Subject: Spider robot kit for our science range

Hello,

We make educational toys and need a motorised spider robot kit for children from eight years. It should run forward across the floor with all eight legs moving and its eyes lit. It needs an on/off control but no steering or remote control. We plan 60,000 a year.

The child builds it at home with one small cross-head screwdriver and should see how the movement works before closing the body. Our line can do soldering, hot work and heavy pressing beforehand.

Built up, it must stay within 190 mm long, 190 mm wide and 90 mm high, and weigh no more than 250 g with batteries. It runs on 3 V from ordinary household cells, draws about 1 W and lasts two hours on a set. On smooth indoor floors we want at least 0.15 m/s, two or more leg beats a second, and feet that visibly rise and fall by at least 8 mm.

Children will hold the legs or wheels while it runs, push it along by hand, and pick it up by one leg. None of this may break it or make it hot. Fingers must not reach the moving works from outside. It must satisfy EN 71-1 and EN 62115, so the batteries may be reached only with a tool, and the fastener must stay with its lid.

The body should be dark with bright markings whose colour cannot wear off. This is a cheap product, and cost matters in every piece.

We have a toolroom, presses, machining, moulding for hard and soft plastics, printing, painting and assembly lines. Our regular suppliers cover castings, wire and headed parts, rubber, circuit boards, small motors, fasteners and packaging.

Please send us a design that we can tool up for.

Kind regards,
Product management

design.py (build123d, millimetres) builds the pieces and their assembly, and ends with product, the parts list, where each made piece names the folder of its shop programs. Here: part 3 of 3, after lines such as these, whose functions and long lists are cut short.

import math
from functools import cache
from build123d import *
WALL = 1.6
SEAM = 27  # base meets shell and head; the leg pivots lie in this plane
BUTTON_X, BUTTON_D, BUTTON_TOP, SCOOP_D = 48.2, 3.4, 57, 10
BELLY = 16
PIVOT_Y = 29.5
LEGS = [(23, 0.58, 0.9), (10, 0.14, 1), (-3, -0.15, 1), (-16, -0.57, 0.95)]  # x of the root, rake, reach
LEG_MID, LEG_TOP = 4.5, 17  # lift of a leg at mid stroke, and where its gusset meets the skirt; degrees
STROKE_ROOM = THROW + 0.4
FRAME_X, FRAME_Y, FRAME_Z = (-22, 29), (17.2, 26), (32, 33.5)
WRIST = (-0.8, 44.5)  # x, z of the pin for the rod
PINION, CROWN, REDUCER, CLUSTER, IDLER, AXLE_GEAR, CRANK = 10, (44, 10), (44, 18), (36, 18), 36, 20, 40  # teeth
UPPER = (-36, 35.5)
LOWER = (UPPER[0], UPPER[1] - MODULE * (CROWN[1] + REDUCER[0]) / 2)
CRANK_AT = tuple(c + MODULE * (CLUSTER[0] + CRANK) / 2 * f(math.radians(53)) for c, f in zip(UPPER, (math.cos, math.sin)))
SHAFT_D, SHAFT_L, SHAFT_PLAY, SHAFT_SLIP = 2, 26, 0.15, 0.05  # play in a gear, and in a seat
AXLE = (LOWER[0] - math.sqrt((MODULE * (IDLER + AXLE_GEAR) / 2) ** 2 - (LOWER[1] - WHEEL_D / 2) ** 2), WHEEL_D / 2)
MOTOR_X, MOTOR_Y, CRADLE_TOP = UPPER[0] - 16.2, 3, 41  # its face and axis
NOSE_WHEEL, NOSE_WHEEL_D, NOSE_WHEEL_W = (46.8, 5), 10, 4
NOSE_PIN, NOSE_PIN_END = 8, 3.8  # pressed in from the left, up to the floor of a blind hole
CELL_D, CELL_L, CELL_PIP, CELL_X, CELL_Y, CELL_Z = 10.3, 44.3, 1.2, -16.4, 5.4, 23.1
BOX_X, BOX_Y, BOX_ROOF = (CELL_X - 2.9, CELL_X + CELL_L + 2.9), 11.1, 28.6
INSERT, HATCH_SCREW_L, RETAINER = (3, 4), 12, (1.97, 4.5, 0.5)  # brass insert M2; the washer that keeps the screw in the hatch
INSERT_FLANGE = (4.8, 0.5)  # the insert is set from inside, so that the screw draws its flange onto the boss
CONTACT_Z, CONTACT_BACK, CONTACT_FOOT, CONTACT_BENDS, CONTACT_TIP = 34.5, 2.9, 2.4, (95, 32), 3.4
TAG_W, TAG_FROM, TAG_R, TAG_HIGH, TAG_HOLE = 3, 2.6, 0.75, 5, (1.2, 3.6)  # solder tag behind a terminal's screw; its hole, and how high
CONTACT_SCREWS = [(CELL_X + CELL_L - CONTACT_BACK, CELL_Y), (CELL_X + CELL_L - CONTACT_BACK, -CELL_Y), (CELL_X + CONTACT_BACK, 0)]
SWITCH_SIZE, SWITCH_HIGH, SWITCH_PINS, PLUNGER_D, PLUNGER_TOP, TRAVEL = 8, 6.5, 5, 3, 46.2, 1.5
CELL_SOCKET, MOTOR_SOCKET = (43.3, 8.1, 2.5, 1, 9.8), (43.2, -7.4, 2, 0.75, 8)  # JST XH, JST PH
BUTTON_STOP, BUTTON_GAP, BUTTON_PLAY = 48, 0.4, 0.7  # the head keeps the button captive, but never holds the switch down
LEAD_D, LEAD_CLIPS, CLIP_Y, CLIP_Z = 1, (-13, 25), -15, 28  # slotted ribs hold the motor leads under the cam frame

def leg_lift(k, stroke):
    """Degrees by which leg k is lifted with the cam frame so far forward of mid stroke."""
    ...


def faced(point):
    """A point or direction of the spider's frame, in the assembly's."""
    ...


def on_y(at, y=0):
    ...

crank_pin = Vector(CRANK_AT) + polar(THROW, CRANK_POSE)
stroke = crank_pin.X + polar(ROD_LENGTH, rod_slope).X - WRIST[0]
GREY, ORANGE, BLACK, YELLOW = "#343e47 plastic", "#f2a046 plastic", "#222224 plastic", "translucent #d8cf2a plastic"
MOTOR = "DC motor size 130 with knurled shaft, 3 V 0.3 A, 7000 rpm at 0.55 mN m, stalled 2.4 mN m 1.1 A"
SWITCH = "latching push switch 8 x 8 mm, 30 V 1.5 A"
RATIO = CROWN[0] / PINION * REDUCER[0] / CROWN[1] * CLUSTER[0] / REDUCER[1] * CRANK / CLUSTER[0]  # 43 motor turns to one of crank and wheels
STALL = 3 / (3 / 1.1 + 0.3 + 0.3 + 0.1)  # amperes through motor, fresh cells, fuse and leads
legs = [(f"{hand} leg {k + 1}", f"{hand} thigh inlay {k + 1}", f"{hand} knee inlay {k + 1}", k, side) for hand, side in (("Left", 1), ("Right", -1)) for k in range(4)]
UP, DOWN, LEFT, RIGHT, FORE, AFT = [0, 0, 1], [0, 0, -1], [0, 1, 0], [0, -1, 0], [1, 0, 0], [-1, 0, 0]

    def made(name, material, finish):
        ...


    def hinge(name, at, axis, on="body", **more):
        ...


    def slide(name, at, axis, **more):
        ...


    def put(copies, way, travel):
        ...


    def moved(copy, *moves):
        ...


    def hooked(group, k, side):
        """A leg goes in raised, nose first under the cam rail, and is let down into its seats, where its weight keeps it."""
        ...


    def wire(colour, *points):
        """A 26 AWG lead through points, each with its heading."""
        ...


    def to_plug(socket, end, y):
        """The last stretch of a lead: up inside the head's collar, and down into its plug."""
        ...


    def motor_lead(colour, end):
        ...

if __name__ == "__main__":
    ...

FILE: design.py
    def cell_lead(colour, end):
        x, y = CONTACT_SCREWS[0][0] - TAG_FROM - TAG_R, -end * CELL_Y
        return wire(colour, ((x + LEAD_D / 2, y, CONTACT_Z + TAG_HOLE[1]), (0.3, end, 0)), ((26.5, -end * 0.9, 35.5), (1, 0, -0.6)), ((31.5, -end * 0.9, 33.9), FORE),
                    *to_plug(CELL_SOCKET, end, 1.6 - 1.2 * end))

    product = {
        "name": "Spider robot kit",
        "yearly": 60000,
        "pieces": {
            **made("Base", "ABS", GREY), **made("Shell", "ABS", GREY), **made("Head", "ABS", GREY), **made("Battery hatch", "ABS", GREY),
            **made("Leaf", "ABS", ORANGE), **made("Stud ring", "ABS", ORANGE), **made("Abdomen inlay", "ABS", ORANGE), **made("Button", "ABS", ORANGE),
            **made("Eye lens", "PC", YELLOW), **made("Fangs", "PC", YELLOW),
            **{name: made(name, "ABS", finish)[name] for leg in legs for name, finish in zip(leg, (GREY, ORANGE, ORANGE))},
            **made("Cam frame", "acetal (POM)", BLACK), **made("Connecting rod", "PA6", BLACK),
            **made("Frame cover", "ABS", BLACK), **made("Gear cover", "ABS", GREY), **made("Motor strap", "ABS", GREY),
            **made("Motor pinion", "acetal (POM)", BLACK), **made("Crown gear", "PA6", BLACK), **made("Reduction gear", "acetal (POM)", BLACK),
            **made("Cluster gear", "PA6", BLACK), **made("Idler gear", "acetal (POM)", BLACK), **made("Axle gear", "PA6", BLACK),
            **made("Crank gear", "acetal (POM)", BLACK), **made("Axle", "cold-heading steel C10C", "nickel"),
            **made("Wheel", "ABS", BLACK), **made("Tyre", "TPE", "black rubber"), **made("Nose wheel", "acetal (POM)", BLACK),
            **{name: {**made(name, "phosphor bronze", "nickel")[name], "flexible": True} for name in ("Battery terminal", "Bridge contact")},
            **made("Board", "FR4", "white"),
            "Motor": {"bought": MOTOR, "finish": "zinc steel", "material": "steel", "grams": 16},
            "Motor rotor": {"bought": MOTOR, "finish": "steel", "material": "steel", "grams": 0.8},
            "Switch": {"bought": SWITCH, "finish": "black plastic", "material": "PA6", "grams": 0.6},
            "Switch plunger": {"bought": SWITCH, "finish": "white plastic", "material": "PA6", "grams": 0.1},
            "Socket": {"bought": "JST B2B-PH-K socket, 2 A", "finish": "white plastic", "material": "PA6", "grams": 0.12},
            "Plug": {"bought": "JST PHR-2 plug, 2 A", "finish": "white plastic", "material": "PA6", "grams": 0.1},
            "Cell socket": {"bought": "JST B2B-XH-A socket, 3 A", "finish": "white plastic", "material": "PA6", "grams": 0.25},
            "Cell plug": {"bought": "JST XHP-2 plug, 3 A", "finish": "white plastic", "material": "PA6", "grams": 0.2},
            "Rod washer": {"bought": "ISO7089 M2.5"},
            "Cell": {"bought": "CELL AAA", "grams": 11.5},
            "Gear shaft": {"bought": f"ISO2338 {SHAFT_D}x{SHAFT_L}"},
            "Knurled shaft": {"bought": f"gear shaft {SHAFT_D} x {SHAFT_L}, knurled for 2 mm at one end", "finish": "steel", "material": "steel", "grams": 0.64},
            "Nose pin": {"bought": f"grooved pin ISO 8745 {SHAFT_D} x {NOSE_PIN}", "finish": "zinc steel", "material": "steel", "grams": 0.2},
            "Screw": {"bought": "TAPPING 2.2x8"},
            "Short screw": {"bought": "TAPPING 2.2x5"},
            "Inlay screw": {"bought": "TAPPING 2.2x6.5"},
            "Head screw": {"bought": "TAPPING 2.2x9.5"},
            "Hatch screw": {"bought": f"ISO7045 M2x{HATCH_SCREW_L}"},

            "Insert": {"bought": f"flanged heat-set insert M2 x {INSERT[1]}, knurled, for a hole of {INSERT[0]}", "finish": "brass", "material": "brass", "grams": 0.2,
                       "threads": [{"male": False, "d": 2, "pitch": 0.4, "from": [0, 0, INSERT_FLANGE[1]], "to": [0, 0, -INSERT[1]]}]},
            "Retaining washer": {"bought": "self-retaining captive washer for M2 screws, 4.5 x 0.5", "finish": "white plastic", "material": "PA6", "grams": 0.01},
        },
        "bodies": {
            "body": ["Base-1"],
            "crank": ["Crank gear-1", "Rod washer-1", "Short screw-4"], "rod": ["Connecting rod-1"], "cam frame": ["Cam frame-1"],
            "cluster": ["Cluster gear-1"], "reducer": ["Reduction gear-1"], "crown": ["Crown gear-1"], "rotor": ["Motor rotor-1", "Motor pinion-1"],
            "idler": ["Idler gear-1"], "wheels": ["Axle-1", "Axle gear-1", "Wheel-1", "Wheel-2", "Tyre-1", "Tyre-2"],
            "nose wheel": ["Nose wheel-1"], "button": ["Button-1", "Switch plunger-1"],
            **{leg[0].lower(): [f"{name}-1" for name in leg[:3]] for leg in legs},
        },
        "joins": [
            *[[f"{inlay}-1", f"{leg[0]}-1", "press"] for leg in legs for inlay in leg[1:3]],
            *[[a, b, "press"] for a, b in (
                ("Eye lens-1", "Head-1"), ("Button-1", "Switch plunger-1"),
                ("Motor pinion-1", "Motor rotor-1"), ("Axle gear-1", "Axle-1"), ("Wheel-1", "Axle-1"), ("Wheel-2", "Axle-1"), ("Tyre-1", "Wheel-1"), ("Tyre-2", "Wheel-2"),
                ("Knurled shaft-1", "Base-1"), ("Nose pin-1", "Base-1"), ("Frame cover-1", "Base-1"), ("Insert-1", "Base-1"), ("Retaining washer-1", "Hatch screw-1"),
                ("Plug-1", "Socket-1"), ("Cell plug-1", "Cell socket-1"))],
            *[[part, "Board-1", "solder"] for part in ("Switch-1", "Socket-1", "Cell socket-1")],
        ],
        "joints": [
            hinge("crank", on_y(CRANK_AT, -7), RIGHT),
            hinge("rod", on_y((crank_pin.X, crank_pin.Y), 1.8), RIGHT, "crank"),
            slide("cam frame", [stroke, 0, FRAME_Z[0]], FORE, range=[-STROKE_ROOM - stroke, STROKE_ROOM - stroke]),
            hinge("cluster", on_y(UPPER, -5), LEFT), hinge("reducer", on_y(LOWER), LEFT), hinge("crown", on_y(UPPER, 5), LEFT), hinge("idler", on_y(LOWER, -7), LEFT),
            hinge("rotor", [MOTOR_X, MOTOR_Y, UPPER[1]], FORE),
            hinge("wheels", on_y(AXLE), LEFT), hinge("nose wheel", on_y(NOSE_WHEEL), LEFT),
            *[hinge(name.lower(), [LEGS[k][0], side * PIVOT_Y, SEAM], [side, 0, 0], range=[lift - leg_lift(k, stroke) for lift in (LEG_MID - 9, LEG_TOP)]) for name, _, _, k, side in legs],
            slide("button", [BUTTON_X, 0, BUTTON_STOP], DOWN, range=[0, TRAVEL], holds_by=["Switch plunger-1", "Switch-1"]),
        ],
        # The button's upper stop is inside the switch.
        "stops": [{"joint": "button", "at": TRAVEL, "between": ["Switch plunger-1", "Switch-1"]}],
        "loops": [{"between": ["rod", "cam frame"], "at": faced(on_y((WRIST[0] + stroke, WRIST[1]), 1.8)), "axis": faced(RIGHT)}],
        "couples": [
            {"follows": "cluster", "drive": "crank", "ratio": CRANK / CLUSTER[0], "between": ["Cluster gear-1", "Crank gear-1"]},
            {"follows": "reducer", "drive": "cluster", "ratio": -CLUSTER[0] / REDUCER[1], "between": ["Reduction gear-1", "Cluster gear-1"]},
            {"follows": "crown", "drive": "reducer", "ratio": -REDUCER[0] / CROWN[1], "between": ["Crown gear-1", "Reduction gear-1"]},
            {"follows": "rotor", "drive": "crown", "ratio": CROWN[0] / PINION, "between": ["Motor pinion-1", "Crown gear-1"]},
            {"follows": "idler", "drive": "cluster", "ratio": -CLUSTER[1] / IDLER, "between": ["Idler gear-1", "Cluster gear-1"]},
            {"follows": "wheels", "drive": "idler", "ratio": -IDLER / AXLE_GEAR, "between": ["Axle gear-1", "Idler gear-1"]},
        ],
        "followers": [{"joint": leg[0].lower(), "between": [f"{leg[0]}-1", "Cam frame-1"], "toward": -1} for leg in legs],
        "rolls": {"along": faced(FORE), "wheels": [["wheels", "Tyre-1"], ["nose wheel", "Nose wheel-1"]], "driven_by": "wheels"},
        # Four stages at 90% each leave 65% of the motor's torque; at stall the cells and the fuse limit its current.
        "drives": [{"joint": "crank", "by": ["Motor-1", "Motor rotor-1"], "rated": round(0.00055 * RATIO * 0.65, 3), "peak": round(0.0024 * STALL / 1.1 * RATIO * 0.65, 3), "speed": round(7000 * 6 / RATIO)}],
        # Cells > terminals > red and black lead > XH plug J1 > push switch SW1 (on and stop; it cuts everything) > three LEDs with their resistors,
        # and > resettable fuse F1 (holds 0.3 A, trips by 0.6 A) > PH plug J2 > two leads > motor.
        # Stalled, the motor draws 0.87 A on fresh cells and 0.64 A on cells down to 2.4 V, so F1 trips; it does so too on reversed cells, which the diode shorts.
        # No brake, encoder, sensor or fan.
        "cables": [cell_lead("red", -1), cell_lead("black", 1), motor_lead("red", -1), motor_lead("black", 1)],
        "order": [
            put("Base-1", UP, 60),
            put("Insert-1", UP, 20), put("Nose wheel-1", DOWN, 20), put("Nose pin-1", LEFT, 14),
            put("Battery terminal-1, Battery terminal-2, Bridge contact-1", UP, 40), put("Short screw-1, Short screw-2, Short screw-3", UP, 25),
            {"group": "motor", "steps": [put("Motor-1, Motor rotor-1", UP, 10), put("Motor pinion-1", FORE, 12)]},
            put("@motor", UP, 35), put("Motor strap-1", UP, 15), put("Screw-8, Screw-9", UP, 15),
            {"group": "board", "steps": [put("Board-1", UP, 10), put("Switch-1, Switch plunger-1", UP, 10), put("Socket-1, Cell socket-1", UP, 15), put("Button-1", UP, 10)]},
            put("Fangs-1", UP, 20), put("@board", UP, 25), put("Plug-1, Cell plug-1", UP, 20),
            {"group": "head", "steps": [put("Head-1", UP, 10), put("Eye lens-1", DOWN, 30)]},
            put("@head", UP, 40), put("Head screw-1, Head screw-2", DOWN, 40),
            moved("Crown gear-1", [2.5, 0, 0], [0, 0, 35]), put("Cluster gear-1", UP, 35), put("Knurled shaft-1", LEFT, 50),
            *[{"group": f"wheel {n}", "steps": [put(f"Wheel-{n}", UP, 10), put(f"Tyre-{n}", way, 10)]} for n, way in ((1, RIGHT), (2, LEFT))],
            {"group": "axle", "steps": [put("Axle-1", UP, 10), put("Axle gear-1", RIGHT, 20), put("@wheel 1", RIGHT, 12), put("@wheel 2", LEFT, 12)]},
            {"group": "lower gears", "steps": [put("Gear shaft-1", UP, 10), put("Reduction gear-1", LEFT, 20), put("Idler gear-1", RIGHT, 15)]},
            {"group": "gear cover", "steps": [put("Gear cover-1", UP, 10), put("@axle", UP, 25), moved("@lower gears", [2, 0, 2.05], [0, 0, 25])]},
            put("@gear cover", DOWN, 35), put("Screw-5, Screw-6, Screw-7", DOWN, 25),
            put("Cam frame-1", UP, 30), put("Frame cover-1", UP, 30),
            moved("Crank gear-1", [0, 3.3, 0], [0, 0, 20]), moved("Connecting rod-1", [0, 5, 0], [0, 0, 20]), put("Rod washer-1", LEFT, 35), put("Short screw-4", LEFT, 35),
            *[step for name, thigh, knee, k, side in legs for step in (
                {"group": name.lower(), "steps": [put(f"{name}-1", UP, 10), put(f"{thigh}-1, {knee}-1", AFT, 35)]}, hooked(name.lower(), k, side))],
            {"group": "shell", "steps": [put("Shell-1", UP, 10), put("Stud ring-1, Abdomen inlay-1", DOWN, 55), put("Leaf-1", UP, 20),
                                         put(", ".join(f"Inlay screw-{n}" for n in range(1, 7)), DOWN, 50)]},
            put("@shell", UP, 60), put("Screw-1, Screw-2, Screw-3, Screw-4", DOWN, 50),
            put("Cell-1, Cell-2", DOWN, 30), put("Retaining washer-1", DOWN, 20),
            {"put": ["Battery hatch-1"], "turn": {"at": faced([0, -BOX_Y - WALL, BELLY + WALL]), "axis": faced(AFT), "angle": 12},
             "path": [faced([0, 2.4, -0.5]), [0, 0, -20]]},
            put("Hatch screw-1", DOWN, 20),
        ],
        "show": [{"move": {"button": TRAVEL}, "seconds": 0.4}, {"move": {"button": 0}, "light": True, "seconds": 0.4}, {"move": {"crank": 1800}, "seconds": 5, "steady": True}],
        "spec": {"grams": 190, "volts": 3, "watts": 1, "run_hours": 2},  # the mass is an estimate
    }
